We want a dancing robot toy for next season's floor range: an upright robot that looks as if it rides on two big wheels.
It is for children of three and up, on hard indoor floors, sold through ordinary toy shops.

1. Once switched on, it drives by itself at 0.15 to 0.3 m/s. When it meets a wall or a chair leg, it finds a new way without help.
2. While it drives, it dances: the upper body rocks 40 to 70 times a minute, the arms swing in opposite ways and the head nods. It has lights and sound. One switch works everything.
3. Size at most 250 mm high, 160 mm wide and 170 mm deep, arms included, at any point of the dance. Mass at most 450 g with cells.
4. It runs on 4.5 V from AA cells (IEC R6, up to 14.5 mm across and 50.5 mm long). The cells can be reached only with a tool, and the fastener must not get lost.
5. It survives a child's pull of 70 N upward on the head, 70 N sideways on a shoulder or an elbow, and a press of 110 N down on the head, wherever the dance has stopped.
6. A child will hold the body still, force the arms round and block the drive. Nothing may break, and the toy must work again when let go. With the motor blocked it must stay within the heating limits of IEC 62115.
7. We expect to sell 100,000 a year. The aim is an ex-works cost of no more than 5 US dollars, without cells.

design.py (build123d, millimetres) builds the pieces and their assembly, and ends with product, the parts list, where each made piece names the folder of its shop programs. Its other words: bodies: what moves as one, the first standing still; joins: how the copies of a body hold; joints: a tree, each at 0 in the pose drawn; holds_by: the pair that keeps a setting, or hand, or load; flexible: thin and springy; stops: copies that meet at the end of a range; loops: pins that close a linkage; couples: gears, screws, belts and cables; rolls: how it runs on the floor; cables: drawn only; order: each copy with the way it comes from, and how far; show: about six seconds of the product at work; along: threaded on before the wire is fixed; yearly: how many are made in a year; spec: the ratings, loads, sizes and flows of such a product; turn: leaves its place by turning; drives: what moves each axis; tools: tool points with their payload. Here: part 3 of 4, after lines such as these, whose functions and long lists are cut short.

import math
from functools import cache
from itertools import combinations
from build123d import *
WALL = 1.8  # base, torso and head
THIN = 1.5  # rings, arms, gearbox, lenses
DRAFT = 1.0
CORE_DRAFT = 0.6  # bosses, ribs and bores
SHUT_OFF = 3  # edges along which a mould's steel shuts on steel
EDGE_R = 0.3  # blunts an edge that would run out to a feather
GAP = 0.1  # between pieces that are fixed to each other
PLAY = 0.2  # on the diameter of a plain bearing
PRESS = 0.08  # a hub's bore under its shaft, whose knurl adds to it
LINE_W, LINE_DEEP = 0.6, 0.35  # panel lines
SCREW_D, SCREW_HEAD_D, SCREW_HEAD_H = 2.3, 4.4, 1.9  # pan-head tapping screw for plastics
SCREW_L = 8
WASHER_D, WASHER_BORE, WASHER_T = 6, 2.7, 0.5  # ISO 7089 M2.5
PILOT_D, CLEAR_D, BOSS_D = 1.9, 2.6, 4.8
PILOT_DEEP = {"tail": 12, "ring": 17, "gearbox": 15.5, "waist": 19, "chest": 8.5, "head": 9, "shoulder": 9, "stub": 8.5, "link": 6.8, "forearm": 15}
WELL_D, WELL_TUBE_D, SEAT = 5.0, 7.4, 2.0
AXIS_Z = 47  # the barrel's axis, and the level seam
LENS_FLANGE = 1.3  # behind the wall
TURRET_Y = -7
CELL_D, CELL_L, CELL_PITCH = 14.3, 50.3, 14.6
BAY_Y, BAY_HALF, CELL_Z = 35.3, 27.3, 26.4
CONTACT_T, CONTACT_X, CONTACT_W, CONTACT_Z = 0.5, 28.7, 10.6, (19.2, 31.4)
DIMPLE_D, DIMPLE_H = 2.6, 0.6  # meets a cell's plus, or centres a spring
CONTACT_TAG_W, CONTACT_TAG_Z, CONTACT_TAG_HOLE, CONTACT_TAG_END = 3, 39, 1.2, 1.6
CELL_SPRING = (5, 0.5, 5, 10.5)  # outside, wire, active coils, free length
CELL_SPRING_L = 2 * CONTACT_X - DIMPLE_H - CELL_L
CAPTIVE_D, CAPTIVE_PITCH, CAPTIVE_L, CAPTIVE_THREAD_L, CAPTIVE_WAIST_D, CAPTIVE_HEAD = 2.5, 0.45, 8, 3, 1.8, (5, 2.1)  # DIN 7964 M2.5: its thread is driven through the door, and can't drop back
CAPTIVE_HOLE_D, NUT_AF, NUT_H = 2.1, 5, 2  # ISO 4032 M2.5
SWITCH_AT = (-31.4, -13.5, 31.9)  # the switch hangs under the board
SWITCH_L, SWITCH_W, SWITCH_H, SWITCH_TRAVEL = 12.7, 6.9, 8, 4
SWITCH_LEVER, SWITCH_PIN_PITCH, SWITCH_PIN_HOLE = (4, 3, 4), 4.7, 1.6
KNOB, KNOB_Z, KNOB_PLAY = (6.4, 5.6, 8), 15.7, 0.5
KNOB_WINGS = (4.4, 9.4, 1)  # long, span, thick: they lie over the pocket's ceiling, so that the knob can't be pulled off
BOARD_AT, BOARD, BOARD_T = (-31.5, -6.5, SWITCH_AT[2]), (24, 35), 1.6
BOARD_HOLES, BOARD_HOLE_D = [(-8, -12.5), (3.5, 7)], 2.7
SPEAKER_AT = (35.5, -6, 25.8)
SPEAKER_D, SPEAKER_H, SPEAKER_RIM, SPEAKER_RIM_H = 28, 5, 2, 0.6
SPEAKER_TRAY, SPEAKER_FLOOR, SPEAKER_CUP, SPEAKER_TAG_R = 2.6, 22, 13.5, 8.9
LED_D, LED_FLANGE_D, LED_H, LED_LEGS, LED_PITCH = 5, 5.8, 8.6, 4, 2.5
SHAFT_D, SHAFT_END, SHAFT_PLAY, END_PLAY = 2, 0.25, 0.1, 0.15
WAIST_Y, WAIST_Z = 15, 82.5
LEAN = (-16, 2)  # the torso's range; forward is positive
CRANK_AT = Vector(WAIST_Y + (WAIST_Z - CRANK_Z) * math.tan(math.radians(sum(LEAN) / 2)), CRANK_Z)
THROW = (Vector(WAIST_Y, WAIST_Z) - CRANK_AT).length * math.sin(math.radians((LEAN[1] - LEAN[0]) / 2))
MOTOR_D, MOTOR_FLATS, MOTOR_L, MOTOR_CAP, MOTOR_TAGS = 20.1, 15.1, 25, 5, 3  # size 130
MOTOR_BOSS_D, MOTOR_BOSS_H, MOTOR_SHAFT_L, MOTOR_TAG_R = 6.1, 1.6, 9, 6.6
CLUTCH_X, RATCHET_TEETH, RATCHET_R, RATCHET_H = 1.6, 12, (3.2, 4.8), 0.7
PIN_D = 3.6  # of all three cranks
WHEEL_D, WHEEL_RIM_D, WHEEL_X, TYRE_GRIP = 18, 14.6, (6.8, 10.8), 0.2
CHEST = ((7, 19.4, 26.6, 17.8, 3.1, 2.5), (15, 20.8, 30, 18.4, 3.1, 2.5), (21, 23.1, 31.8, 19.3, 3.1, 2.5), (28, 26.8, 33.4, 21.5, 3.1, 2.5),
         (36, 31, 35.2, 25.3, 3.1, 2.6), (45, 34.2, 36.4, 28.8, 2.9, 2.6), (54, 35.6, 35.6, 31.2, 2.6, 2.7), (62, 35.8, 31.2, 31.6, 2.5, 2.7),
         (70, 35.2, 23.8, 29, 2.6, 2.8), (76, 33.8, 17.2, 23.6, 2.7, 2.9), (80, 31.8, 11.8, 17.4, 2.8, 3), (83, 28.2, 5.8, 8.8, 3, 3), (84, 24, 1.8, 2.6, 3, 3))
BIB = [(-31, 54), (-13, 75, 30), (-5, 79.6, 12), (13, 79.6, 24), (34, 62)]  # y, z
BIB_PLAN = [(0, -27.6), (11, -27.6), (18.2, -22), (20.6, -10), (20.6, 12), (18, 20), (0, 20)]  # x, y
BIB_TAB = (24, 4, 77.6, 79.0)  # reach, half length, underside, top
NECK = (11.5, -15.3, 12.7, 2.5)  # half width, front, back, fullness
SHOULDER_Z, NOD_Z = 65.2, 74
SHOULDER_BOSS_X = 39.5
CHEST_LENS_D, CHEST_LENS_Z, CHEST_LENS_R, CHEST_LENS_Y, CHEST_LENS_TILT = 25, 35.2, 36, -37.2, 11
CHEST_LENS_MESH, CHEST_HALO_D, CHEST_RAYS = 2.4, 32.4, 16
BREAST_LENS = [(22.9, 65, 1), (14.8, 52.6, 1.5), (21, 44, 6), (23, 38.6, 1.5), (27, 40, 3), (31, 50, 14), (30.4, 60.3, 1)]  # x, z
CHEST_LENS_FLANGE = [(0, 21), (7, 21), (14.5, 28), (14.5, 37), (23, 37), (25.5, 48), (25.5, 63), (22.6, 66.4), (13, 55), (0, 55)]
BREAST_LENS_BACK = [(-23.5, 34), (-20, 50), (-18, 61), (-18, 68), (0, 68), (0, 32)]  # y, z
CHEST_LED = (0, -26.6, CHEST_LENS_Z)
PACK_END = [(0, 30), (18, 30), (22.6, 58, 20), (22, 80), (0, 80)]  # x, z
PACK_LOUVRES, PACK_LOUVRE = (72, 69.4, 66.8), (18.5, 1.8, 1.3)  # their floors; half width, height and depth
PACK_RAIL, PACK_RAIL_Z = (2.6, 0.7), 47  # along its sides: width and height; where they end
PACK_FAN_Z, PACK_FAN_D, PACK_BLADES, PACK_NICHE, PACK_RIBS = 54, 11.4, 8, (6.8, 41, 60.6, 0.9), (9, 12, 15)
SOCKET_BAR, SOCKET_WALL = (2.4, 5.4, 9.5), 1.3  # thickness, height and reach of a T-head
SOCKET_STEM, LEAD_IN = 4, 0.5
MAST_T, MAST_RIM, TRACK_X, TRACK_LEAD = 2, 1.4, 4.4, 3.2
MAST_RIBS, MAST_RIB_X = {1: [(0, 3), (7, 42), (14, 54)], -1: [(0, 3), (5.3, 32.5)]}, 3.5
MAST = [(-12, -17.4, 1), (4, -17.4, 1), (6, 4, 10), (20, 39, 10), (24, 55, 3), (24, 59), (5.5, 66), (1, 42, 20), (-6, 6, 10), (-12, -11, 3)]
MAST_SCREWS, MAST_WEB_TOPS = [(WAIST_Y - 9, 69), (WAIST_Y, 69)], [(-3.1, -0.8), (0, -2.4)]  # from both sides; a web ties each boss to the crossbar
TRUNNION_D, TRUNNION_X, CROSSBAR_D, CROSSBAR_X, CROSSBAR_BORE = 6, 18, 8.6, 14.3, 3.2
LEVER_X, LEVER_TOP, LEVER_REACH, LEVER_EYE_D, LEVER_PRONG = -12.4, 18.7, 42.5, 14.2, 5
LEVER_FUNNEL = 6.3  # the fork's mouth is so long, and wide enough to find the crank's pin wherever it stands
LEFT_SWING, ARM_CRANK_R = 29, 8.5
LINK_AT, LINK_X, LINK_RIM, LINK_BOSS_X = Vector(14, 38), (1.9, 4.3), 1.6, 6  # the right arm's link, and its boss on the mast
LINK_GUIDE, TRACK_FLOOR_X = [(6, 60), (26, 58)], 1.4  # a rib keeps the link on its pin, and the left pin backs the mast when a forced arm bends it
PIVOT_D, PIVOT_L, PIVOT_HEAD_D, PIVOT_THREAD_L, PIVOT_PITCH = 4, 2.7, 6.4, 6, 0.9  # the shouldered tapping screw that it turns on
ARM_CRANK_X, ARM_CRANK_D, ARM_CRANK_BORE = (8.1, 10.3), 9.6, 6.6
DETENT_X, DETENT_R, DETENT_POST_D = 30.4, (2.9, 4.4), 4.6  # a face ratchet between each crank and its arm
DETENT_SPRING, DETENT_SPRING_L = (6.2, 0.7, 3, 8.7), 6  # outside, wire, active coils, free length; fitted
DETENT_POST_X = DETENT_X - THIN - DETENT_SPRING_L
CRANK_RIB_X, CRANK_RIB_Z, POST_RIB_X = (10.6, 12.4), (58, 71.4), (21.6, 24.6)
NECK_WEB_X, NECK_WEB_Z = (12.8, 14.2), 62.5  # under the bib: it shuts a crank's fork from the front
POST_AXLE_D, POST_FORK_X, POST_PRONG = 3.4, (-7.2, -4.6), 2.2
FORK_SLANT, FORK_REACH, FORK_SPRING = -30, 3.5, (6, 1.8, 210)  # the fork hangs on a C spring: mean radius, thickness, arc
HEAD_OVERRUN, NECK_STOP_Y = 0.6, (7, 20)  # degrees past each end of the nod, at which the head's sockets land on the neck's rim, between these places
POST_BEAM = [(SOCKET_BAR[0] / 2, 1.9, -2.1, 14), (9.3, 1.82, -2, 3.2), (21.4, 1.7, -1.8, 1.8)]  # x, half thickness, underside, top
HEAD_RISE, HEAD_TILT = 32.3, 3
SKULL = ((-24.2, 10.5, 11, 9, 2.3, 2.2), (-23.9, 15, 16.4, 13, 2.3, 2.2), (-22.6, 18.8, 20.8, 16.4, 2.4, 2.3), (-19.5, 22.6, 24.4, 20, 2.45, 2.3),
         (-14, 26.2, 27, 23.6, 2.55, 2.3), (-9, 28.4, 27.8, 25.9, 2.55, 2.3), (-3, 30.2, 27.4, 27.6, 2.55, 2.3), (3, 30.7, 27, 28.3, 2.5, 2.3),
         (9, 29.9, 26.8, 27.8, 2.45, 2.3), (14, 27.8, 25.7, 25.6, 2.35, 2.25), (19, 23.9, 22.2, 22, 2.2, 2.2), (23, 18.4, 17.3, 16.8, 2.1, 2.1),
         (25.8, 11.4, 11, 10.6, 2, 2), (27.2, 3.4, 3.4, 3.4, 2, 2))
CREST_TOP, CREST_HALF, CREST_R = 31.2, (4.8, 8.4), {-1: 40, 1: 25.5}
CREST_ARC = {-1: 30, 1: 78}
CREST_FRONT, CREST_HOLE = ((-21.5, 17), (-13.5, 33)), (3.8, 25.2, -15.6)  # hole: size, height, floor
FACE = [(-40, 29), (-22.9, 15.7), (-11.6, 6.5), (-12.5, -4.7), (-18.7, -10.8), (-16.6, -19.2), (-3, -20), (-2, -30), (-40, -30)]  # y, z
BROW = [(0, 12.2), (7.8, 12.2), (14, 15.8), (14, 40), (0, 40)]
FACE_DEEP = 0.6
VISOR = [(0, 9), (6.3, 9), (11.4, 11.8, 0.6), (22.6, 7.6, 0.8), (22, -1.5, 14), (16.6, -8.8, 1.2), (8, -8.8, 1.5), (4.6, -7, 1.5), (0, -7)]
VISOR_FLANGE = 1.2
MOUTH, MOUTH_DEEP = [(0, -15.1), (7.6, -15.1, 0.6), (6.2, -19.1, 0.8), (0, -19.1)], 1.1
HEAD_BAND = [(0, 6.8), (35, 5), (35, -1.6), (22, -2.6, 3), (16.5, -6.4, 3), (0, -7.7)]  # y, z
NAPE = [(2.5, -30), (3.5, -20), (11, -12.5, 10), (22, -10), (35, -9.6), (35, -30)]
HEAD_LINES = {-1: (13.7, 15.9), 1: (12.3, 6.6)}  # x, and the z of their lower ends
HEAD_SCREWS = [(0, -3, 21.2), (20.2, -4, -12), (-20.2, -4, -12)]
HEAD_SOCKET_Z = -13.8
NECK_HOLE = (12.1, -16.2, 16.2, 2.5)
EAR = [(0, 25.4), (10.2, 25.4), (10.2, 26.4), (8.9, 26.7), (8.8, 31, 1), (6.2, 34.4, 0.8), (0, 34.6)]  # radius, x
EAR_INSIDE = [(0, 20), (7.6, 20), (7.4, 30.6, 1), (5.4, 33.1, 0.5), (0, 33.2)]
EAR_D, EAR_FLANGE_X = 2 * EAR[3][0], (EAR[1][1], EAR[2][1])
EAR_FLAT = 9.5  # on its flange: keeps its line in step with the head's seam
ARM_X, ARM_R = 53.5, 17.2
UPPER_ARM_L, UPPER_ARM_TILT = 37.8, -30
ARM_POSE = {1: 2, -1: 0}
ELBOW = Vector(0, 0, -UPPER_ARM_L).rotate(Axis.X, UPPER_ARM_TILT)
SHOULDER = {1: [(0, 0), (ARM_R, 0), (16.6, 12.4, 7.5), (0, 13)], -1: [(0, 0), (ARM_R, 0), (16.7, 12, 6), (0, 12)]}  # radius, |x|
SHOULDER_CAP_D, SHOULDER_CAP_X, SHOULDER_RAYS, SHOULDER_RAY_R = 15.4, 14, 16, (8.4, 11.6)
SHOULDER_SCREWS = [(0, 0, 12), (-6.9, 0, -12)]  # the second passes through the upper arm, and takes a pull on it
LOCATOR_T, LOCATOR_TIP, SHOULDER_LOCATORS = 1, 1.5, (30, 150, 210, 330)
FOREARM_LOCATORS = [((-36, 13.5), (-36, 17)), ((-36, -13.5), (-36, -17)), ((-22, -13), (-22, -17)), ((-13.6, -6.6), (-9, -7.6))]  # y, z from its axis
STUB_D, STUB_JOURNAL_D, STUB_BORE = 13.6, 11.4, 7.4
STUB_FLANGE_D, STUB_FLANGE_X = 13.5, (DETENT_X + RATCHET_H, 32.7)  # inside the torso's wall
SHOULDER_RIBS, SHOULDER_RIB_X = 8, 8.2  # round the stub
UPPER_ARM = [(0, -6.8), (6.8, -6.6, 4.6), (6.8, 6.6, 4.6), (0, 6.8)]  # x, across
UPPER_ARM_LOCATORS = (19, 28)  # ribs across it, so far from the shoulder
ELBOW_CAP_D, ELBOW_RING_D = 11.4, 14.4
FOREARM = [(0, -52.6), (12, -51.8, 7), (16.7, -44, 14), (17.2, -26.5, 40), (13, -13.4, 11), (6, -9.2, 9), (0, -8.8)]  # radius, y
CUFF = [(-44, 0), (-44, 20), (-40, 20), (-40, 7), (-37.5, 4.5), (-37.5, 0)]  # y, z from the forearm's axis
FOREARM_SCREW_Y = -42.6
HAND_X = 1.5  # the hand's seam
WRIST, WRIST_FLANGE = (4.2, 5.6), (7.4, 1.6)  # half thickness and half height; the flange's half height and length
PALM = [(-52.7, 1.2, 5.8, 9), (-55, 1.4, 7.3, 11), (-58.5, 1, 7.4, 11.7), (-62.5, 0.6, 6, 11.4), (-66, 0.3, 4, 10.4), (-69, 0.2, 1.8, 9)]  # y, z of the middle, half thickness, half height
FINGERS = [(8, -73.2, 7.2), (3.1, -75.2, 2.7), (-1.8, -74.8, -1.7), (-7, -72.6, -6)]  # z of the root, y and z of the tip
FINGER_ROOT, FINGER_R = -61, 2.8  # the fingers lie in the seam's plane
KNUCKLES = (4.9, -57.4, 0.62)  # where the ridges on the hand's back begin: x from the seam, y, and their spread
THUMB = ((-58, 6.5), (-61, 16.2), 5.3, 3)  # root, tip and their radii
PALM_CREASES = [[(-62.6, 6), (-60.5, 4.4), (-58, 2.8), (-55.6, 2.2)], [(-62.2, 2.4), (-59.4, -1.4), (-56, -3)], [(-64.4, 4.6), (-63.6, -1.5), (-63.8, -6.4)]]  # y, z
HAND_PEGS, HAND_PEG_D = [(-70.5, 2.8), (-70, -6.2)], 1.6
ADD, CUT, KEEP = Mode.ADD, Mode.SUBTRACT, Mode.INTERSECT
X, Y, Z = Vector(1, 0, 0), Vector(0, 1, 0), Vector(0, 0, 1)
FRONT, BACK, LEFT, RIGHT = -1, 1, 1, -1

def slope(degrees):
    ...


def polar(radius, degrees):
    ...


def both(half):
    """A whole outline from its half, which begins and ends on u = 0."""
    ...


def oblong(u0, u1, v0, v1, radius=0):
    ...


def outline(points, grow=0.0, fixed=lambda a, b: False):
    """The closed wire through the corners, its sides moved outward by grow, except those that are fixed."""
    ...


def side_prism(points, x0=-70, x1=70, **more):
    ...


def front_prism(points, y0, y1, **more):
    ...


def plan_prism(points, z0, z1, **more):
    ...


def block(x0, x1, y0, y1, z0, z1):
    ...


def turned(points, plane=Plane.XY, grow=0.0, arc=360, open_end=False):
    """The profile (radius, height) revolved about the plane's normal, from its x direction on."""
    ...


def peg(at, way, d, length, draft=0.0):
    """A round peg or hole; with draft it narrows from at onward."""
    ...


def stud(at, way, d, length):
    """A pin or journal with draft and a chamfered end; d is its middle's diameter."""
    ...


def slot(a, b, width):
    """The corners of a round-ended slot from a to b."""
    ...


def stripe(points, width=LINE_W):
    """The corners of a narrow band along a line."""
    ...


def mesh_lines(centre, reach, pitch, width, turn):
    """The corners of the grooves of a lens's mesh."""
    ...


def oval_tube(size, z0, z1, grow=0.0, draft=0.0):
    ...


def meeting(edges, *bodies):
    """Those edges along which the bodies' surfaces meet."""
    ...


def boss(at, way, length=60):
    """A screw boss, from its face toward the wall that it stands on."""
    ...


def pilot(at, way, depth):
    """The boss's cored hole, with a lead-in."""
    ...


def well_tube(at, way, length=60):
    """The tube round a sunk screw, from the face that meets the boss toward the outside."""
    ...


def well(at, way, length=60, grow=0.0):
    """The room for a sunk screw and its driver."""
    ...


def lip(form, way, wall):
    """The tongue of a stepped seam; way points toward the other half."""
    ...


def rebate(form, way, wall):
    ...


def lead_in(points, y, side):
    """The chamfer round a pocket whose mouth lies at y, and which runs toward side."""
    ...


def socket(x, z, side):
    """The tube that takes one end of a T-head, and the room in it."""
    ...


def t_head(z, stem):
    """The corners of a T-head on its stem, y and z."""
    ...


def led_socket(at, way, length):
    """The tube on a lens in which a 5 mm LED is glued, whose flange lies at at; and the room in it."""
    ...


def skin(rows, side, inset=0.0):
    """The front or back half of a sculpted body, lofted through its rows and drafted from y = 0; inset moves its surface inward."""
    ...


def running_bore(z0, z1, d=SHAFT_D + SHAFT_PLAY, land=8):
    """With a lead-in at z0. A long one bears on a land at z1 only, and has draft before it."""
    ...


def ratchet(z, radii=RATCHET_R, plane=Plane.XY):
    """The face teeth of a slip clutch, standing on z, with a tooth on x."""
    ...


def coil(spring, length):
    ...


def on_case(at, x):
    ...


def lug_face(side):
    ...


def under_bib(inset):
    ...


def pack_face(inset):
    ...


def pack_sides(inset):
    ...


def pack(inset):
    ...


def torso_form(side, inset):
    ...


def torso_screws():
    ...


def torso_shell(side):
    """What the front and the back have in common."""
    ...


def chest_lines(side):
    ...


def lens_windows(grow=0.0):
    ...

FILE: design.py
def make_torso_back():
    (half, low, high, sunk_by), (wide, tall, deep) = PACK_NICHE, PACK_LOUVRE
    fan = Pos(0, 0, PACK_FAN_Z)
    with BuildPart() as back:
        add(torso_shell(BACK))
        with BuildPart():  # forks for the arm cranks
            add([front_prism(oblong(s * CRANK_RIB_X[0], s * CRANK_RIB_X[1], *CRANK_RIB_Z), -3, 45, draft=-CORE_DRAFT) for s in (LEFT, RIGHT)])
            add(torso_form(BACK, WALL / 2) + block(-14, 14, -4, 1, 55, 75), mode=KEEP)
            add(side_prism(slot((-10, SHOULDER_Z), (0, SHOULDER_Z), ARM_CRANK_D + PLAY), -14, 14), mode=CUT)
            add(lead_in(oblong(-14, 14, SHOULDER_Z - ARM_CRANK_D / 2, SHOULDER_Z + ARM_CRANK_D / 2), -3, BACK), mode=CUT)
        add([well(at, Y) for at in torso_screws()], mode=CUT)
        with BuildPart(mode=CUT):
            add(chest_lines(BACK))
            add(skin(CHEST, BACK, LINE_DEEP), mode=CUT)
            add(pack(-0.2), mode=CUT)
        with BuildPart():  # rails along the backpack's sides
            add(pack_face(-PACK_RAIL[1]) & pack_sides(GAP) & block(-30, 30, 21, 45, PACK_RAIL_Z, 80))
            add([front_prism(both(PACK_END), 20, 45, grow=-PACK_RAIL[0], draft=-CORE_DRAFT), pack_face(0.5)], mode=CUT)
        with BuildPart():  # the wall is thicker behind the louvres
            add(block(-wide - 0.8, wide + 0.8, 22, 45, PACK_LOUVRES[-1] - 1.6, PACK_LOUVRES[0] + tall) & pack_face(1))
            add(pack_face(deep + 1.3), mode=CUT)
        with BuildPart():  # and behind the foot of the fan's niche and its grooves
            add(block(-PACK_RIBS[-1] - WALL, PACK_RIBS[-1] + WALL, 20, 45, low - WALL, low + 6) & skin(CHEST, BACK, WALL / 2))
            add([skin(CHEST, BACK, WALL + sunk_by), pack_face(sunk_by + 1.3)], mode=CUT)
        add([block(-wide, wide, 22, 45, z, z + tall) - pack_face(deep) for z in PACK_LOUVRES], mode=CUT)
        with BuildPart(mode=CUT):  # the fan's niche, and grooves beside it
            add(front_prism([(-half + 1, low), (half - 1, low), (half, high, 5), (-half, high, 5)], 22, 45))
            add([block(s * x - 0.5, s * x + 0.5, 22, 45, low, low + 5) for x in PACK_RIBS for s in (LEFT, RIGHT)])
            add([fan * Rot(0, 360 * k / PACK_BLADES, 0) * front_prism([(1, -0.2), (PACK_FAN_D / 2 - 0.2, -1.5), (PACK_FAN_D / 2 - 0.2, 1.5), (1, 0.2)], 20, 46) for k in range(PACK_BLADES)], mode=CUT)
            add(peg((0, 20, PACK_FAN_Z), Y, 3.6, 26), mode=CUT)
            add(pack(sunk_by), mode=CUT)
    return back.part

def chest_dome(inset):
    axis = (-Y).rotate(Axis.X, CHEST_LENS_TILT)
    centre = Vector(0, CHEST_LENS_Y, CHEST_LENS_Z) - axis * CHEST_LENS_R
    return Solid.make_sphere(CHEST_LENS_R - inset, Plane(centre, x_dir=Y, z_dir=X))


def behind_chest_lens(inset=0.0):
    return skin(CHEST, FRONT, WALL + LENS_FLANGE + inset) + side_prism(BREAST_LENS_BACK, -34, 34)


def make_chest_lens():
    round_one, *breasts = lens_windows()
    tube, room = led_socket(CHEST_LED, -Y, 20)
    middle = sum((Vector(p[:2]) for p in BREAST_LENS), Vector()) / len(BREAST_LENS)
    with BuildPart() as lens:
        add(front_prism(both(CHEST_LENS_FLANGE), -8, -45, grow=0.4, draft=DRAFT))
        add(skin(CHEST, FRONT, WALL + GAP / 2), mode=KEEP)
        add(round_one & chest_dome(0))
        add([window & skin(CHEST, FRONT, -0.9) for window in breasts])
        with BuildPart(mode=CUT):
            add(behind_chest_lens())
            add(lens_windows(-1.3)[0] & chest_dome(WALL))
            add([window & skin(CHEST, FRONT, 0.9) for window in lens_windows(-1.3)[1:]])
            add(tube, mode=CUT)
        add(room, mode=CUT)
        with BuildPart(mode=CUT):  # the round lens's mesh
            add([front_prism(line, -25, -45) for line in mesh_lines((0, CHEST_LENS_Z), CHEST_LENS_D / 2 - 0.6, CHEST_LENS_MESH, LINE_W, 0)])
            add(lens_windows(-1)[0], mode=KEEP)
            add(chest_dome(0.3), mode=CUT)
        with BuildPart(mode=Mode.PRIVATE) as grooves:  # and that of the two beside it
            add([front_prism(line, -10, -45) for line in mesh_lines(middle, 14, CHEST_LENS_MESH, LINE_W, 45)])
            add(lens_windows(-1)[1], mode=KEEP)
            add(skin(CHEST, FRONT, -0.6), mode=CUT)
        add([grooves.part, grooves.part.mirror(Plane.YZ)], mode=CUT)
    return lens.part


def over_neck():
    """The neck's rim is the head's stop both ways."""
    under, (near, far), (back, forward) = HEAD_RISE + HEAD_SOCKET_Z - SOCKET_BAR[1] / 2 - SOCKET_WALL - GAP, NECK_STOP_Y, over_the_lean(head_nod)
    rim_line = [Vector(y, under).rotate(Axis.Z, HEAD_TILT + nod) for nod, span in ((forward + HEAD_OVERRUN, (-far, -near)), (back - HEAD_OVERRUN, (near, far))) for y in span]
    return side_prism([*((p.X, NOD_Z + p.Y) for p in rim_line), (far, 95), (-far, 95)])


def make_neck():
    reach, half, low, high = BIB_TAB
    web = -ARM_CRANK_D / 2 - PLAY
    with BuildPart() as neck:
        add(under_bib(GAP))
        add(plan_prism(both(BIB_PLAN), 50, 90), mode=KEEP)
        add(oval_tube(NECK, 90, 62, draft=-DRAFT))
        add(under_bib(GAP + THIN), mode=CUT)
        add([plan_prism(oblong(s * NECK_WEB_X[0], s * NECK_WEB_X[1], BIB[0][0], web), NECK_WEB_Z, 80, draft=-CORE_DRAFT) & under_bib(GAP + THIN / 2) for s in (LEFT, RIGHT)])
        add(block(-reach, reach, -half, half, low, high))
        add(oval_tube(NECK, 90, 62, -THIN, -DRAFT), mode=CUT)
        add(over_neck(), mode=CUT)
    return neck.part


# ======== Linkage. Outlines are (y, z) about the waist's axis ========

def heading(way):
    return math.degrees(math.atan2(way.Y, way.X))


def arm_pin(side, lean=0, swing=0):
    """Where an arm crank's pin stands against the mast."""
    return (Vector(0, SHOULDER_Z) + polar(ARM_CRANK_R, ARM_POSE[side] + swing)).rotate(Axis.Z, lean)


def track_ends():
    return arm_pin(LEFT), arm_pin(LEFT, LEAN[0], LEAN[0] * LEFT_SWING / (LEAN[1] - LEAN[0]))


def track_way():
    start, end = track_ends()
    return (end - start).normalized()


def link_length():
    return (arm_pin(RIGHT) - LINK_AT).length


def left_swing(lean):
    """The angle that the track gives the left arm."""
    start, way = (v.rotate(Axis.Z, -lean) for v in (arm_pin(LEFT), track_way()))
    off = (start - Vector(0, SHOULDER_Z)).dot(Z.cross(way))
    return heading(way) + math.degrees(math.asin(off / ARM_CRANK_R)) - ARM_POSE[LEFT]


def right_swing(lean):
    """The angle that the link gives the right arm."""
    to_peg = LINK_AT.rotate(Axis.Z, -lean) - Vector(0, SHOULDER_Z)
    cosine = (ARM_CRANK_R ** 2 + to_peg.length ** 2 - link_length() ** 2) / (2 * ARM_CRANK_R * to_peg.length)
    return heading(to_peg) + math.degrees(math.acos(cosine)) - ARM_POSE[RIGHT]


def link_angle(lean):
    return heading(arm_pin(RIGHT, lean, right_swing(lean)) - LINK_AT)


def to_pin(swing=0):
    """From the nodding axis to the right crank's pin."""
    return arm_pin(RIGHT, 0, swing) - Vector(0, NOD_Z)


def head_nod(lean):
    pin, off = to_pin(right_swing(lean)), to_pin().dot(polar(1, FORK_SLANT + 90))
    return heading(pin) - FORK_SLANT - math.degrees(math.asin(off / pin.length))


def over_the_lean(angle):
    """The range of a joint that the waist drives."""
    angles = [angle(lean) - angle(0) for lean in range(LEAN[0], LEAN[1] + 1)]
    return [round(min(angles) - 0.1, 1), round(max(angles) + 0.1, 1)]


def track(width, run_on=1):
    start, end = track_ends()
    return slot(start - track_way() * TRACK_LEAD, end + track_way() * run_on, width)


def mouth(at, way, width, length, wider):
    """The corners of the funnel that begins at at, at the open end of a slot."""
    across = Z.cross(way)
    return [(p.X, p.Y) for p in (at - across * width / 2, at + way * length - across * (width / 2 + wider), at + way * length + across * (width / 2 + wider), at + across * width / 2)]


def make_mast():
    """Screwed to the gearbox: it carries the torso on its trunnions, the left arm's track and the right arm's link."""
    half, wide, seat = MAST_T / 2, PIN_D + PLAY, GAP - LINK_X[0]
    screws = [Vector(at) - Vector(WAIST_Y, WAIST_Z) for at in MAST_SCREWS]
    with BuildPart() as mast:
        add(side_prism(MAST, -half, half))
        add(side_prism(track(wide + 2 * MAST_RIM), -half, half))
        add(side_prism(track(wide + 2 * MAST_RIM), half, TRACK_X, draft=DRAFT))
        for side, rib in MAST_RIBS.items():
            add(side_prism(stripe(rib, MAST_RIM), side * half, side * MAST_RIB_X, draft=DRAFT))
            face = lug_face(side) - GAP * (side > 0)
            for at, top in zip(screws, MAST_WEB_TOPS):
                add(side_prism(stripe([at, top], MAST_T), side * half, face - side * 0.6, draft=CORE_DRAFT))
                add(boss(on_case(at, face), X * -side, abs(face) - half))
                add(pilot(on_case(at, face), X * -side, face - 2 * half if side > 0 else half - face), mode=CUT)
            add(peg((side * CROSSBAR_X, 0, 0), X * -side, CROSSBAR_D, CROSSBAR_X - half, -CORE_DRAFT))
            add(stud((side * CROSSBAR_X, 0, 0), X * side, TRUNNION_D, TRUNNION_X - CROSSBAR_X))
            add(peg((side * TRUNNION_X, 0, 0), X * -side, CROSSBAR_BORE, TRUNNION_X - half, CORE_DRAFT), mode=CUT)
        add(side_prism(track(wide, 10), TRACK_FLOOR_X, TRACK_X, draft=-CORE_DRAFT), mode=CUT)  # open behind, where the pin enters
        add(side_prism(mouth(track_ends()[1] + track_way() * 1.5, track_way(), wide, 4, 1.6), TRACK_FLOOR_X, TRACK_X, draft=-CORE_DRAFT), mode=CUT)
        add(peg(on_case(LINK_AT, -half), -X, WELL_TUBE_D, -seat - half))
        add(side_prism(stripe(LINK_GUIDE, MAST_RIM), -half, seat, grow=LEAD_IN, draft=30))  # its flanks are the link's lead-in
        add(boss(on_case(LINK_AT, LINK_BOSS_X), -X, LINK_BOSS_X))
        add(pilot(on_case(LINK_AT, seat), X, PILOT_DEEP["link"]), mode=CUT)
    return mast.part


def make_arm_link():
    """About its pivot, along z; the crank's pin lies on x."""
    thick, eyes = LINK_X[1] - LINK_X[0], ((0, PIVOT_D + PLAY), (link_length(), PIN_D + PLAY))
    with BuildPart() as link:
        with BuildSketch():
            Rectangle(link_length(), PIN_D + 1, align=(Align.MIN, Align.CENTER))
            for x, d in eyes:
                with Locations((x, 0)):
                    Circle(d / 2 + LINK_RIM)
        extrude(amount=thick)
        add([Pos(x, 0) * running_bore(0, thick, d) for x, d in eyes], mode=CUT)
    return link.part


def make_waist_lever():
    thick, wide, r = SOCKET_BAR[0], PIN_D + PLAY, LEVER_EYE_D / 2
    near, under_socket = (Vector(WAIST_Y, WAIST_Z) - CRANK_AT).length - THROW - 0.5, LEVER_TOP - SOCKET_BAR[1] / 2 - SOCKET_WALL - 0.5
    body = [(SOCKET_STEM, under_socket), (r - 0.7, 0), (r - 1.1, -14, 20), (wide / 2 + LEVER_PRONG, -near, 12),
            (wide / 2 + LEVER_PRONG - 1.6, LEVER_FUNNEL - LEVER_REACH + 1, 4), (wide / 2 + THROW + 1.4, 0.8 - LEVER_REACH, 0.6), (wide / 2 + THROW + 1, -LEVER_REACH)]
    with BuildPart() as lever:
        add(side_prism(t_head(LEVER_TOP, 0), -thick / 2, thick / 2))
        add(side_prism(both(body), -thick / 2, thick / 2))
        add(peg((-thick / 2, 0, 0), X, LEVER_EYE_D, thick))
        add(peg((-thick, 0, 0), X, CROSSBAR_D + 2 * PLAY, 2 * thick), mode=CUT)
        add(peg((-thick, 0, MAST_SCREWS[1][1] - WAIST_Z), X, WELL_D + PLAY, 2 * thick), mode=CUT)  # a mast screw and its driver pass here
        add(side_prism(slot((0, -near), (0, -50), wide)), mode=CUT)
        add(side_prism(mouth(Vector(0, LEVER_FUNNEL - LEVER_REACH), -Y, wide, LEVER_FUNNEL, THROW)), mode=CUT)
    return lever.part


def make_arm_crank():
    """About the shoulder's axis: x points outward, and the pin stands on y. The detent's spring and screw lie in its tunnel."""
    (near, far), r, tip = ARM_CRANK_X, ARM_CRANK_D / 2 + 0.3, PIN_D / 2 + 0.9
    with BuildPart() as crank:
        add(peg((far, 0, 0), X, ARM_CRANK_D, DETENT_X - far, CORE_DRAFT))
        add(side_prism([(-r, -r, r), (2, -r, 6), (ARM_CRANK_R + tip, -tip, 2.4), (ARM_CRANK_R + tip, tip, 2.4), (2, r, 6), (-r, r, r)], near, far))
        add(stud((near, ARM_CRANK_R, 0), -X, PIN_D, near - LINK_X[0]))
        add(ratchet(DETENT_X, DETENT_R, Plane((0, 0, 0), x_dir=Z.rotate(Axis.X, UPPER_ARM_TILT + 180 / RATCHET_TEETH), z_dir=X)))
        add(peg((DETENT_X, 0, 0), -X, DETENT_POST_D + PLAY + GAP, 5), mode=CUT)
        add(peg((DETENT_X - THIN, 0, 0), -X, ARM_CRANK_BORE, 30, -CORE_DRAFT), mode=CUT)
    return crank.part


def head_fork(x0, x1, draft=0):
    """The fork for the right crank's pin. Its spring gives when a child pushes the head, which then lands on the neck."""
    (r, thick, arc), along, half = FORK_SPRING, polar(1, FORK_SLANT), (PIN_D + PLAY) / 2 + POST_PRONG
    across, root, tip = Z.cross(along) * half, to_pin() - along * (FORK_REACH + half), to_pin() + along * FORK_REACH
    corners = [(root - across, half), (tip - across, 0.6), (tip + across, 0.6), (root + across, half)]
    far = thick / 2 - (x1 - x0) * slope(draft)
    spring = turned([(r - thick / 2, x0), (r + thick / 2, x0), (r + far, x1), (r - far, x1)], Plane((0, 0, 0), x_dir=Z, z_dir=X), arc=arc)
    return side_prism([(p.X, p.Y, radius) for p, radius in corners], x0, x1, draft=draft) + spring


def post_beam(side):
    return Solid.make_loft([Plane.YZ.offset(side * x) * outline(oblong(-half, half, low, top, 0.8)) for x, half, low, top in POST_BEAM], ruled=True)


def make_head_post():
    """About the nodding axis; its T-head is square to the head."""
    (root, half, low, _), along, wide = POST_BEAM[0], polar(1, FORK_SLANT), PIN_D + PLAY
    stem = [*t_head(HEAD_RISE + HEAD_SOCKET_Z, 11.5), (-half, 7.5), (-half, low, 0.8), (half, low, 0.8), (half, 7.5)]
    with BuildPart() as post:
        add([Rot(HEAD_TILT, 0, 0) * solid for solid in (side_prism(stem, -root, root), post_beam(LEFT), post_beam(RIGHT))])
        add([stud((side * (POST_BEAM[-1][0] - 0.5), 0, 0), X * side, POST_AXLE_D - GAP, POST_RIB_X[1] - POST_BEAM[-1][0] - 0.3) for side in (LEFT, RIGHT)])
        add(head_fork(*POST_FORK_X))
        add(side_prism(slot(to_pin() - along * FORK_REACH, to_pin() + along * 10, wide), -8, -3), mode=CUT)
        add(side_prism(mouth(to_pin() + along * (FORK_REACH - 1), along, wide, 1, LEAD_IN), -8, -3), mode=CUT)
    return post.part


# ======== Head ========

@cache
def head_form(side, inset):
    top, foot = CREST_HALF
    radius = CREST_R[side]
    centre = Plane((0, 0, CREST_TOP - radius), x_dir=Z, z_dir=X * -side)
    with BuildPart() as form:
        add(turned([(radius - 9, -foot), (radius, -top, 2.2), (radius, top, 2.2), (radius - 9, foot)], centre, -inset, CREST_ARC[side]))
        if side == FRONT:
            add(side_prism([*CREST_FRONT, (-40, 33), (-40, 17)], grow=inset * 1.9), mode=CUT)
        add(skin(SKULL, side, inset))
    return form.part


def head_bores():
    """The seats that the seam splits: neck and ears."""
    (near, far), r = EAR_FLANGE_X, EAR_D / 2 + GAP
    seat = [(0, near - GAP), (EAR[1][0] + GAP, near - GAP), (EAR[1][0] + GAP, far + GAP), (r, EAR[3][1] + GAP), (r, 50), (0, 50)]
    return [oval_tube(NECK_HOLE, -45, -19.5), *(turned(seat, Plane((0, 0, 0), x_dir=Z, z_dir=X * side)) & block(-50, 50, -20, 20, -20, EAR_FLAT + GAP) for side in (LEFT, RIGHT))]


def head_shell(side):
    tube, room = socket(0, HEAD_SOCKET_Z, side)
    way, (x, low) = Y * side, HEAD_LINES[side]
    with BuildPart() as shell:
        add(head_form(side, 0))
        if side == BACK:
            add(side_prism(HEAD_BAND) & skin(SKULL, side, -1))
        with BuildPart(mode=CUT):
            add(head_form(side, WALL))
            add(tube - room, mode=CUT)
            add(front_prism(oblong(-0.7, 0.7, -30, HEAD_SOCKET_Z - SOCKET_BAR[1] / 2 - 0.6), side * (NECK_HOLE[2] + 0.6), side * 45, draft=-CORE_DRAFT), mode=CUT)  # props the socket
            add([(boss if side == FRONT else well_tube)(at, way) for at in HEAD_SCREWS], mode=CUT)
            for s in (LEFT, RIGHT):  # flats for the ears' flanges, and ribs behind them
                add(front_prism(oblong(s * EAR_FLANGE_X[1], s * 40, -14, 12), -side, side * 20, draft=-CORE_DRAFT), mode=CUT)
                if side == BACK:
                    add(front_prism(oblong(s * (EAR_FLANGE_X[0] - 1.5), s * (EAR_FLANGE_X[0] - 0.3), -4, 4), -1, 25, draft=-CORE_DRAFT), mode=CUT)
        if side == FRONT:
            add(lip(lambda inset: skin(SKULL, side, inset), -way, WALL) - block(-9, 9, -2, 2, 0, 40) - block(-40, 40, -2, 2, -16, 12))
        else:
            add(rebate(lambda inset: skin(SKULL, side, inset), -way, WALL) - block(-8.8, 8.8, -2, 2, 0, 40) - block(-40, 40, -2, 2, -15.8, 11.8), mode=CUT)
        add(head_bores(), mode=CUT)
        with BuildPart(mode=CUT):  # lines over the crown
            add([block(s * x - LINE_W / 2, s * x + LINE_W / 2, side * 1.5, side * 35, low, 35) for s in (LEFT, RIGHT)])
            add(skin(SKULL, side, LINE_DEEP), mode=CUT)
    return shell.part


def visor_window(grow=0.0):
    return front_prism(both(VISOR), -8, -35, grow=grow + 0.25, draft=DRAFT)


def make_head_front():
    size, z, floor = CREST_HOLE
    with BuildPart() as front:
        add(head_shell(FRONT))
        add([pilot(at, -Y, PILOT_DEEP["head"]) for at in HEAD_SCREWS], mode=CUT)
        add(side_prism(FACE) - front_prism(both(BROW), -45, 0) - skin(SKULL, FRONT, FACE_DEEP), mode=CUT)
        add((front_prism(both(MOUTH), -17.5, -35, grow=1.2, draft=-DRAFT) & skin(SKULL, FRONT, 1.3)) - skin(SKULL, FRONT, WALL + MOUTH_DEEP + 0.1))  # backs the mouth
        add(front_prism(both(MOUTH), -20, -30, grow=-0.4, draft=-8) - skin(SKULL, FRONT, FACE_DEEP + MOUTH_DEEP), mode=CUT)
        add(visor_window(GAP), mode=CUT)
        add(front_prism(oblong(-size / 2, size / 2, z - size / 2, z + size / 2, 0.5), floor, -25, draft=-3), mode=CUT)
    return front.part


def make_head_back():
    with BuildPart() as back:
        add(head_shell(BACK))
        add([well_tube(at, Y, -at[1]) for at in HEAD_SCREWS])
        add(side_prism(NAPE) - skin(SKULL, BACK, FACE_DEEP), mode=CUT)
        add([well(at, Y) for at in HEAD_SCREWS], mode=CUT)
    return back.part


def make_visor():
    with BuildPart() as visor:
        add(visor_window(VISOR_FLANGE) & skin(SKULL, FRONT, WALL + GAP / 2))  # flange
        add(visor_window() & skin(SKULL, FRONT, 1.3))
        add(skin(SKULL, FRONT, WALL + 1.2), mode=CUT)
        fillet(meeting(visor.edges(), visor_window(VISOR_FLANGE), skin(SKULL, FRONT, WALL + 1.2)), EDGE_R)
    return visor.part


def make_ear():
    """About z, which points out of the head; x is up."""
    with BuildPart() as ear:
        add(turned(EAR))
        add([turned(EAR_INSIDE), block(EAR_FLAT, 20, -20, 20, 20, 40)], mode=CUT)
        add(block(-20, 20, -LINE_W / 2, LINE_W / 2, EAR[4][1] - 2.5, 40) - turned(EAR, grow=-LINE_DEEP), mode=CUT)  # seam line
    return ear.part


# ======== Arms. side is 1 for the outer half and -1 for the inner ========

def shoulder_form(side, inset):
    """In the upper arm's frame: the elbow lies down z."""
    return turned(SHOULDER[side], Plane((0, 0, 0), x_dir=-Z, z_dir=X * side), -inset, open_end=True)


def upper_arm_bar(side, grow=0.0, start=0.0):
    section = [(side * x, *rest) for x, *rest in UPPER_ARM]
    wire = outline(section, grow, lambda a, b: a.X == b.X == 0)
    return Solid.extrude(Face(wire).translate(-Z * start), -Z * (UPPER_ARM_L - 2 * start))


def upper_arm_way():
    return upper_arm_bar(1, GAP) + upper_arm_bar(-1, GAP)


def locators(form, lines):
    """Ribs in an outer half, whose tips reach into the inner half and centre it."""
    room = form(1, THIN / 2) + form(-1, THIN + GAP)
    return [side_prism(stripe(line, LOCATOR_T), -LOCATOR_TIP, 17, draft=-DRAFT) & room for line in lines]


def shoulder_shell(side):
    with BuildPart() as shell:
        add(shoulder_form(side, 0))
        add(shoulder_form(side, THIN), mode=CUT)
        if side > 0:
            add(locators(shoulder_form, [(polar(ARM_R - 3.4, turn), polar(ARM_R, turn)) for turn in SHOULDER_LOCATORS]))
        add(upper_arm_way(), mode=CUT)
        if side > 0:
            add([boss(at, X) & (shoulder_form(1, THIN / 2) + shoulder_form(-1, THIN / 2)) for at in SHOULDER_SCREWS])
            add([pilot(at, X, PILOT_DEEP["shoulder"] - at[0]) for at in SHOULDER_SCREWS], mode=CUT)
        else:
            add([well_tube(at, -X) & shoulder_form(-1, THIN / 2) for at in SHOULDER_SCREWS])
            add([well(at, -X) for at in SHOULDER_SCREWS], mode=CUT)
    return shell.part


def make_outer_shoulder():
    near, far = SHOULDER_RAY_R
    with BuildPart() as shell:
        add(shoulder_shell(1))
        add(peg((8, 0, 0), X, SHOULDER_CAP_D + 3 * GAP, 10), mode=CUT)
        with BuildPart(mode=CUT):
            add([Rot(360 * (k + 0.5) / SHOULDER_RAYS, 0, 0) * block(8, 16, -LINE_W / 2, LINE_W / 2, near, far) for k in range(SHOULDER_RAYS)])
            add(shoulder_form(1, 0.45), mode=CUT)
    return shell.part


def stub_groove():
    """How far from the seam the stub's journal begins and ends."""
    return ARM_X - SHOULDER_BOSS_X - PLAY, ARM_X - STUB_FLANGE_X[1]


def make_inner_shoulder():
    (step, flange), face, end = stub_groove(), ARM_X - STUB_FLANGE_X[0], ARM_X - DETENT_POST_X
    axis, r, bore = Plane((0, 0, 0), x_dir=Z, z_dir=-X), STUB_JOURNAL_D / 2, STUB_BORE / 2
    stub = [(bore, SHOULDER_RIB_X), (r, SHOULDER_RIB_X), (r + 0.1, 11), (STUB_D / 2 + 0.05, 11), (STUB_D / 2, step - 0.1), (r, step), (r, flange),
            (STUB_FLANGE_D / 2, flange + 0.1), (STUB_FLANGE_D / 2 - 0.05, face), (0, face), (0, flange - 0.3), (bore - 0.2, flange - 0.3)]
    ways = [90 + 360 * k / SHOULDER_RIBS for k in range(SHOULDER_RIBS) if 2 * k % SHOULDER_RIBS]  # but for the screws' places
    with BuildPart() as shell:
        add(shoulder_shell(-1))
        add(peg((0, 0, 0), -X, STUB_JOURNAL_D - 1, 13), mode=CUT)
        add(turned(stub, axis))
        add([side_prism(stripe([polar(r - 0.5, way), polar(ARM_R, way)], LOCATOR_T), -SHOULDER_RIB_X, -12, draft=-DRAFT) & shoulder_form(-1, THIN / 2) for way in ways])
        add([stud((-face, 0, 0), -X, DETENT_POST_D, end - face), *ratchet(face, DETENT_R, axis)])
        add(pilot((-end, 0, 0), X, PILOT_DEEP["stub"]), mode=CUT)
    return shell.part


def make_shoulder_spring():
    return coil(DETENT_SPRING, DETENT_SPRING_L)


def forearm_form(side, inset):
    return turned(FOREARM, Plane((0, 0, ELBOW.Z), x_dir=Z * side, z_dir=Y), -inset, 180)


def wrist(side, y0, y1, high, grow=0.0):
    """Half of the wrist, drafted from the hand's seam."""
    return side_prism(oblong(y0, y1, ELBOW.Z - high - grow, ELBOW.Z + high + grow), HAND_X, HAND_X + side * (WRIST[0] + grow), draft=DRAFT)


def forearm_ways(side):
    """The openings for the upper arm, its cap and the wrist, whose edges lean from the seam."""
    (thick, high), bar = WRIST, upper_arm_way() & block(-9, 9, -9, 9, 3 - UPPER_ARM_L, 0)
    return [Rot(UPPER_ARM_TILT, 0, 0) * bar, peg(ELBOW, X * side, ELBOW_CAP_D + 0.5, 20, CORE_DRAFT),
            side_prism(oblong(-60, -48.2, ELBOW.Z - high, ELBOW.Z + high), 0, HAND_X + side * (thick + GAP), grow=(HAND_X + thick) * slope(SHUT_OFF), draft=SHUT_OFF)]


def forearm_shell(side):
    screw = Vector(0, FOREARM_SCREW_Y, ELBOW.Z)
    cuff = [(y, ELBOW.Z + z) for y, z in CUFF[1:-1]] + [(y, ELBOW.Z - z) for y, z in CUFF[-2:0:-1]]
    with BuildPart() as shell:
        add(forearm_form(side, 0))
        with BuildPart(mode=CUT):
            add(forearm_form(side, THIN))
            add((boss if side > 0 else well_tube)(screw, X * side), mode=CUT)
        if side > 0:
            add(locators(forearm_form, [[(y, ELBOW.Z + z) for y, z in ends] for ends in FOREARM_LOCATORS]))
            add(pilot(screw, X, PILOT_DEEP["forearm"]), mode=CUT)
        else:
            add(well(screw, -X), mode=CUT)
        add(forearm_ways(side), mode=CUT)
        with BuildPart(mode=CUT):  # the cuff's band, the ring round the elbow's cap, and the line through it
            add(side_prism(cuff, side * 1.5, side * 20))
            add([block(side * 2.5, side * 20, ELBOW.Y - LINE_W / 2, ELBOW.Y + LINE_W / 2, -60, 0), peg(ELBOW, X * side, ELBOW_RING_D, 20)])
            add(forearm_form(side, 0.45), mode=CUT)
    return shell.part


def make_left_outer_forearm():
    return forearm_shell(1)


def make_left_inner_forearm():
    return forearm_shell(-1)


def make_right_outer_forearm():
    return mirror(forearm_shell(1), Plane.YZ)


def make_right_inner_forearm():
    return mirror(forearm_shell(-1), Plane.YZ)


@cache
def upper_arm_form(side, inset):
    """Half of the upper arm, with the hubs that stand in the shoulder's and the forearm's shells."""
    r, top = SHOULDER_CAP_D / 2, SHOULDER_CAP_X
    hub = [(0, 0), (r + 0.15, 0), (r, top - 1.3), (r / 2, top, 10), (0, top)] if side > 0 else [(0, 0), (r + 0.15, 0), (r, 7.8, 2), (0, 7.8)]
    with BuildPart() as form:
        add(Rot(UPPER_ARM_TILT, 0, 0) * upper_arm_bar(side, -inset, inset))
        add(turned(hub, Plane((0, 0, 0), x_dir=Z, z_dir=X * side), -inset, open_end=True))
        add(peg(ELBOW, X * side, ELBOW_CAP_D + 0.3 - 2 * inset, 20, CORE_DRAFT) & forearm_form(side, inset + 0.2))
    return form.part


def boss_way(side):
    """The hole in an upper arm's half for the shoulder's second boss."""
    return Rot(UPPER_ARM_TILT, 0, 0) * peg((side * 2, 0, SHOULDER_SCREWS[1][2]), X * side, BOSS_D + (PLAY if side < 0 else 2.5 * PLAY), 5.5)


def upper_arm_half(side):
    with BuildPart() as half:
        add(upper_arm_form(side, 0))
        add(upper_arm_form(side, THIN), mode=CUT)
        if side > 0:
            add(locators(upper_arm_form, [[Vector(y, -down).rotate(Axis.Z, UPPER_ARM_TILT) for y in (-ARM_R, ARM_R)] for down in UPPER_ARM_LOCATORS]))
        add(boss_way(side), mode=CUT)
    return half.part


def make_left_outer_upper_arm():
    return upper_arm_half(1)


def make_left_inner_upper_arm():
    return upper_arm_half(-1)


def make_right_outer_upper_arm():
    return mirror(upper_arm_half(1), Plane.YZ)


def make_right_inner_upper_arm():
    return mirror(upper_arm_half(-1), Plane.YZ)


def wrist_bore(side):
    return wrist(side, PALM[2][0], -30, WRIST[1], -THIN)


def on_hand(y, z, x=0):
    return Vector(HAND_X + x, y, ELBOW.Z + z)


def palm(inset=0.0):
    rows = [row for row in PALM[bool(inset):] if row[2] > inset + 0.8]
    return Solid.make_loft([Plane(on_hand(y, z), x_dir=Z, z_dir=Y) * Wire.make_ellipse(high - inset, thick - inset) for y, z, thick, high in rows])


def finger(root, tip, root_r, tip_r):
    length = (tip - root).length
    profile = [(0, -root_r * 0.6), (root_r, -root_r * 0.6, root_r * 0.6), (tip_r, length + tip_r, tip_r * 0.95), (0, length + tip_r)]
    return turned(profile, Plane(root, x_dir=(tip - root).cross(X), z_dir=tip - root))

def hand_half(side):
    (root, tip, root_r, tip_r), (x, y, spread) = THUMB, KNUCKLES
    inner = FOREARM[0][1] + THIN + 0.75
    with BuildPart() as half:
        add(palm())
        add(finger(on_hand(*root), on_hand(*tip), root_r, tip_r))
        for z, *end in FINGERS:
            add(finger(on_hand(FINGER_ROOT, z), on_hand(*end), FINGER_R + 0.2, FINGER_R))
        if side > 0:
            for z, *end in FINGERS:
                add(finger(on_hand(y, 1 + z * spread, x - abs(z) / 12), on_hand(end[0] + 2.5, end[1], 0.6), FINGER_R, FINGER_R - 0.25))
        add(side_prism(oblong(-90, PALM[0][0] - GAP, -60, 0), HAND_X, HAND_X + side * 12, draft=DRAFT), mode=KEEP)
        add([wrist(side, PALM[1][0], inner + 0.5, WRIST[1]), wrist(side, inner, inner + WRIST_FLANGE[1], WRIST_FLANGE[0])])
        add([palm(WALL), wrist_bore(side)], mode=CUT)
        if side > 0:
            add([stud(on_hand(*at), -X, HAND_PEG_D - GAP, 1.3) for at in HAND_PEGS])
        else:
            add([peg(on_hand(*at), -X, HAND_PEG_D, 1.5) for at in HAND_PEGS], mode=CUT)
            add([side_prism(stripe([(y, ELBOW.Z + z) for y, z in line], 0.8), HAND_X - 2.5, HAND_X - 10) - palm(0.45) for line in PALM_CREASES], mode=CUT)
    return half.part


def make_left_hand_back():
    return hand_half(1)


def make_left_palm():
    return hand_half(-1)


def make_right_hand_back():
    return mirror(hand_half(1), Plane.YZ)


def make_right_palm():
    return mirror(hand_half(-1), Plane.YZ)


# ======== Contacts, knob and board ========

def contact_outline(width, tag=False):
    """A flat contact, u across and v up from its lower edge."""
    half, high, neck, top = width / 2, CONTACT_Z[1] - CONTACT_Z[0], CONTACT_TAG_W / 2, CONTACT_TAG_Z - CONTACT_Z[0]
    return both([(half, 0, 0.5), (half, high, 1.2), *([(neck, high, 0.3), (neck, top, 1)] if tag else [])])


def dimples(cells):
    return [((k - (cells - 1) / 2) * CELL_PITCH, CELL_Z - CONTACT_Z[0]) for k in range(cells)]


def contact_plate(cells):
    """Its dimples rise toward z, and face the cells."""
    with BuildPart() as contact:
        with BuildSketch():
            add(Face(outline(contact_outline(CONTACT_W + (cells - 1) * CELL_PITCH, tag=cells == 1))))
        extrude(amount=CONTACT_T, dir=Z)
        for z, mode in ((CONTACT_T, ADD), (0, CUT)):
            with Locations(*((u, v, z) for u, v in dimples(cells))):
                Cone(DIMPLE_D / 2 + DIMPLE_H, DIMPLE_D / 2, DIMPLE_H, align=(Align.CENTER, Align.CENTER, Align.MIN), mode=mode)
    return contact.part


def make_end_contact():
    with BuildPart() as contact:
        add(contact_plate(1))
        with Locations((0, CONTACT_TAG_Z - CONTACT_Z[0] - CONTACT_TAG_END)):
            Hole(CONTACT_TAG_HOLE / 2)
    return contact.part


def make_bridge_contact():
    return contact_plate(2)


def make_cell_spring():
    return coil(CELL_SPRING, CELL_SPRING_L)


def make_switch_knob():
    """Its open end is z = 0; x lies along the travel."""
    (long, wide, high), (u, v, _), (wing, span, thick) = KNOB, SWITCH_LEVER, KNOB_WINGS
    grip = SWITCH_AT[2] - SWITCH_H - SWITCH_LEVER[2] - KNOB_Z - high
    with BuildPart() as knob:
        add(plan_prism(oblong(-long / 2, long / 2, -wide / 2, wide / 2, 0.8), 0, -high, draft=DRAFT))
        fillet(knob.edges().group_by(Axis.Z)[0], 0.5)
        add(plan_prism(oblong(-wing / 2, wing / 2, -span / 2, span / 2, 0.8), 0, -thick))
        add(block(-(u - PRESS) / 2, (u - PRESS) / 2, -(v - PRESS) / 2, (v - PRESS) / 2, grip, 0), mode=CUT)
        add(plan_prism(oblong(-u / 2 + 0.3, u / 2 - 0.3, -v / 2 + 0.3, v / 2 - 0.3), grip, -high + THIN, draft=DRAFT), mode=CUT)
    return knob.part


def switch_pins():
    """On the board."""
    return [(SWITCH_AT[0] - BOARD_AT[0], SWITCH_AT[1] - BOARD_AT[1] + k * SWITCH_PIN_PITCH) for k in (-1, 0, 1)]


def make_board():
    with BuildPart() as board:
        with BuildSketch():
            RectangleRounded(*BOARD, 1)
        extrude(amount=BOARD_T)
        with Locations(*BOARD_HOLES):
            Hole(BOARD_HOLE_D / 2)
        with Locations(*switch_pins()):
            Hole(SWITCH_PIN_HOLE / 2)
    return board.part


# ======== Bought parts ========

def cross_recess(high):
    return [Rot(0, 0, turn) * side_prism(both([(0.3, 0.5), (1.2, high)]), -0.25, 0.25) for turn in (0, 90)]


def make_screw():
    r = SCREW_D / 2
    with BuildPart() as screw:
        add(turned([(0, -SCREW_L), (0.25, -SCREW_L), (r, -SCREW_L + 0.8 * SCREW_D), (r, 0), (SCREW_HEAD_D / 2, 0), (SCREW_HEAD_D / 2, SCREW_HEAD_H, 1), (0, SCREW_HEAD_H)]))
        add(cross_recess(SCREW_HEAD_H), mode=CUT)
    return screw.part


def make_captive_screw():
    (d, high), r, waist, run_out = CAPTIVE_HEAD, CAPTIVE_D / 2, CAPTIVE_WAIST_D / 2, CAPTIVE_THREAD_L - CAPTIVE_L
    with BuildPart() as screw:
        add(turned([(0, -CAPTIVE_L), (r - 0.3, -CAPTIVE_L), (r, 0.3 - CAPTIVE_L), (r, run_out), (waist, run_out + 0.3), (waist, 0), (d / 2, 0), (d / 2, high, 1), (0, high)]))
        add(cross_recess(high), mode=CUT)
    return screw.part


def make_pivot_screw():
    """Its shoulder bears on z = 0."""
    r, top = SCREW_D / 2, PIVOT_L + SCREW_HEAD_H
    with BuildPart() as screw:
        add(turned([(0, -PIVOT_THREAD_L), (0.25, -PIVOT_THREAD_L), (r, 0.8 * SCREW_D - PIVOT_THREAD_L), (r, 0), (PIVOT_D / 2, 0, 0.2), (PIVOT_D / 2, PIVOT_L),
                    (PIVOT_HEAD_D / 2, PIVOT_L), (PIVOT_HEAD_D / 2, top, 1.2), (0, top)]))
        add([Pos(0, 0, PIVOT_L) * cut for cut in cross_recess(SCREW_HEAD_H)], mode=CUT)
    return screw.part


def make_nut():
    with BuildPart() as nut:
        with BuildSketch():
            RegularPolygon(NUT_AF / 2, 6, major_radius=False)
        extrude(amount=NUT_H)
        add(turned([(CAPTIVE_D / 2, 0), (NUT_AF / 2, 0), (3, 0.3), (3, NUT_H - 0.3), (NUT_AF / 2, NUT_H), (CAPTIVE_D / 2, NUT_H)]), mode=KEEP)
    return nut.part


def make_washer():
    with BuildPart() as washer:
        add(turned(oblong(WASHER_BORE / 2, WASHER_D / 2, 0, WASHER_T)))
    return washer.part


def make_cell():
    r, shoulder = CELL_D / 2, CELL_L - 1.2
    with BuildPart() as cell:
        add(turned([(0, 0), (r, 0, 0.5), (r, shoulder, 0.5), (2.55, shoulder), (2.55, CELL_L), (0, CELL_L)]))
    return cell.part


def make_led():
    r = LED_D / 2
    with BuildPart() as led:
        add(turned([(0, 0), (LED_FLANGE_D / 2, 0), (LED_FLANGE_D / 2, 1), (r, 1), (r, LED_H, r - 0.1), (0, LED_H)]))
        add([block(x - 0.25, x + 0.25, -0.25, 0.25, -LED_LEGS, 0) for x in (LED_PITCH / 2, -LED_PITCH / 2)])
    return led.part


def motor_section(d, z0, z1):
    flats = MOTOR_FLATS + d - MOTOR_D
    return peg((0, 0, z0), Z, d, z1 - z0) & block(-d, d, -flats / 2, flats / 2, z0, z1)


def make_motor_can():
    with BuildPart() as motor:
        add(motor_section(MOTOR_D, MOTOR_CAP - MOTOR_L, 0))
        fillet(motor.faces().sort_by(Axis.Z)[-1].edges(), 0.9)
        add(motor_section(MOTOR_D - 1, -MOTOR_L, MOTOR_CAP - MOTOR_L))  # plastic end cap
        add([peg((0, 0, 0), Z, MOTOR_BOSS_D, MOTOR_BOSS_H), peg((0, 0, -MOTOR_L), -Z, MOTOR_BOSS_D, MOTOR_TAGS / 2)])
        add(peg((0, 0, MOTOR_BOSS_H), -Z, SHAFT_D + 0.04, 2 * MOTOR_BOSS_H + 1), mode=CUT)
        add([block(x - 0.2, x + 0.2, -1, 1, -MOTOR_L - MOTOR_TAGS, -MOTOR_L) for x in (MOTOR_TAG_R, -MOTOR_TAG_R)])
    return motor.part


def make_motor_shaft():
    with BuildPart() as shaft:
        add(peg((0, 0, MOTOR_SHAFT_L), -Z, SHAFT_D, MOTOR_SHAFT_L + MOTOR_BOSS_H + 0.9))
        chamfer(shaft.edges().group_by(Axis.Z)[-1], 0.2)
    return shaft.part


def make_speaker_basket():
    """The sound leaves toward z."""
    rim_r, floor, top = SPEAKER_D / 2 - SPEAKER_RIM - 0.8, SPEAKER_FLOOR / 2, -SPEAKER_RIM_H
    with BuildPart() as basket:
        add(turned([(0, -SPEAKER_TRAY), (floor, -SPEAKER_TRAY), (rim_r, top), (SPEAKER_D / 2, top), (SPEAKER_D / 2, top - 0.5), (rim_r + 0.5, top - 0.5),
                    (floor + 0.4, -SPEAKER_TRAY - 0.5), (SPEAKER_CUP / 2, -SPEAKER_TRAY - 0.5), (SPEAKER_CUP / 2, -SPEAKER_H, 0.5), (0, -SPEAKER_H)]))
        add(turned(oblong(SPEAKER_D / 2 - SPEAKER_RIM, SPEAKER_D / 2, top, 0)))  # gasket
        add([block(x - 1, x + 1, -SPEAKER_TAG_R - 1.5, -SPEAKER_TAG_R + 1.5, -SPEAKER_TRAY - 1.3, -SPEAKER_TRAY - 0.5) for x in (1.5, -1.5)])  # terminals
        with PolarLocations(SPEAKER_TAG_R, 6):
            Hole(1.1)
    return basket.part


def make_speaker_cone():
    edge, top, low, dome = SPEAKER_D / 2 - SPEAKER_RIM - 0.02, -SPEAKER_RIM_H, 0.6 - SPEAKER_TRAY, SPEAKER_CUP * 0.36
    line = [(edge, top), (edge - 2.8, top), (dome, low), (dome / 2, low + 0.9), (0, low + 1.2)]
    with BuildPart() as cone:
        add(turned(line + [(r, z + 0.25) for r, z in line[::-1]]))
    return cone.part


def make_switch_body():
    u, v, _ = SWITCH_LEVER
    with BuildPart() as body:
        Box(SWITCH_L, SWITCH_W, SWITCH_H, align=(Align.CENTER, Align.CENTER, Align.MIN))
        with Locations((0, 0, SWITCH_H)):
            Box(u + SWITCH_TRAVEL, v + 0.2, 2, mode=CUT)
        with Locations((0, 0, -1.2)), GridLocations(SWITCH_PIN_PITCH, 1, 3, 1):
            Box(1.2, 0.4, 4)
    return body.part


def make_switch_lever():
    u, v, out = SWITCH_LEVER
    with BuildPart() as lever:
        add(block(-(u + SWITCH_TRAVEL) / 2, (u - SWITCH_TRAVEL) / 2, -v / 2, v / 2, SWITCH_H - 0.95, SWITCH_H + out))
    return lever.part


# ======== Places ========

def facing(at, way):
    """Puts a piece's origin at at, and its z along way."""
    return Plane(at, z_dir=way).location


def crosswise(at, x, turn=0):
    return Plane.YZ.location * Pos(at.X, at.Y, x) * Rot(0, 0, turn)


def sunk(at, way):
    """A screw at the bottom of its well."""
    return facing(Vector(at) + way * SEAT, way)


def contact_place(side, y):
    return Plane((side * (CONTACT_X + CONTACT_T), y, CONTACT_Z[0]), x_dir=Y * -side, z_dir=X * -side).location


SIDES = (LEFT, RIGHT)
ABOUT_FACE = {LEFT: Rot(0, 0, 0), RIGHT: Rot(0, 0, 180)}
BARREL = Pos(0, 0, AXIS_Z)
TURRET = Pos(0, TURRET_Y, 0)
AXLE_AT = Vector(TURRET_Y, WHEEL_D / 2)
TORSO = Pos(0, WAIST_Y, WAIST_Z)
NOD = TORSO * Pos(0, 0, NOD_Z)
HEAD = NOD * Rot(HEAD_TILT, 0, 0) * Pos(0, 0, HEAD_RISE)
ARM = {side: TORSO * Pos(side * ARM_X, 0, SHOULDER_Z) * Rot(ARM_POSE[side], 0, 0) for side in SIDES}
SHOULDER_PLACE = {side: ARM[side] * Rot(UPPER_ARM_TILT, 0, 0) * ABOUT_FACE[side] for side in SIDES}
ARM_CRANK = {side: TORSO * Pos(0, 0, SHOULDER_Z) * Rot(ARM_POSE[side], 0, 0) * Rot(0, 90 - 90 * side, 0) for side in SIDES}
DETENT_SEAT = {side: ARM_CRANK[side] * facing((DETENT_POST_X, 0, 0), -X) for side in SIDES}
SWITCH = Plane(SWITCH_AT, x_dir=Y, z_dir=-Z).location
SPEAKER = Pos(SPEAKER_AT) * Rot(180, 0, 0)
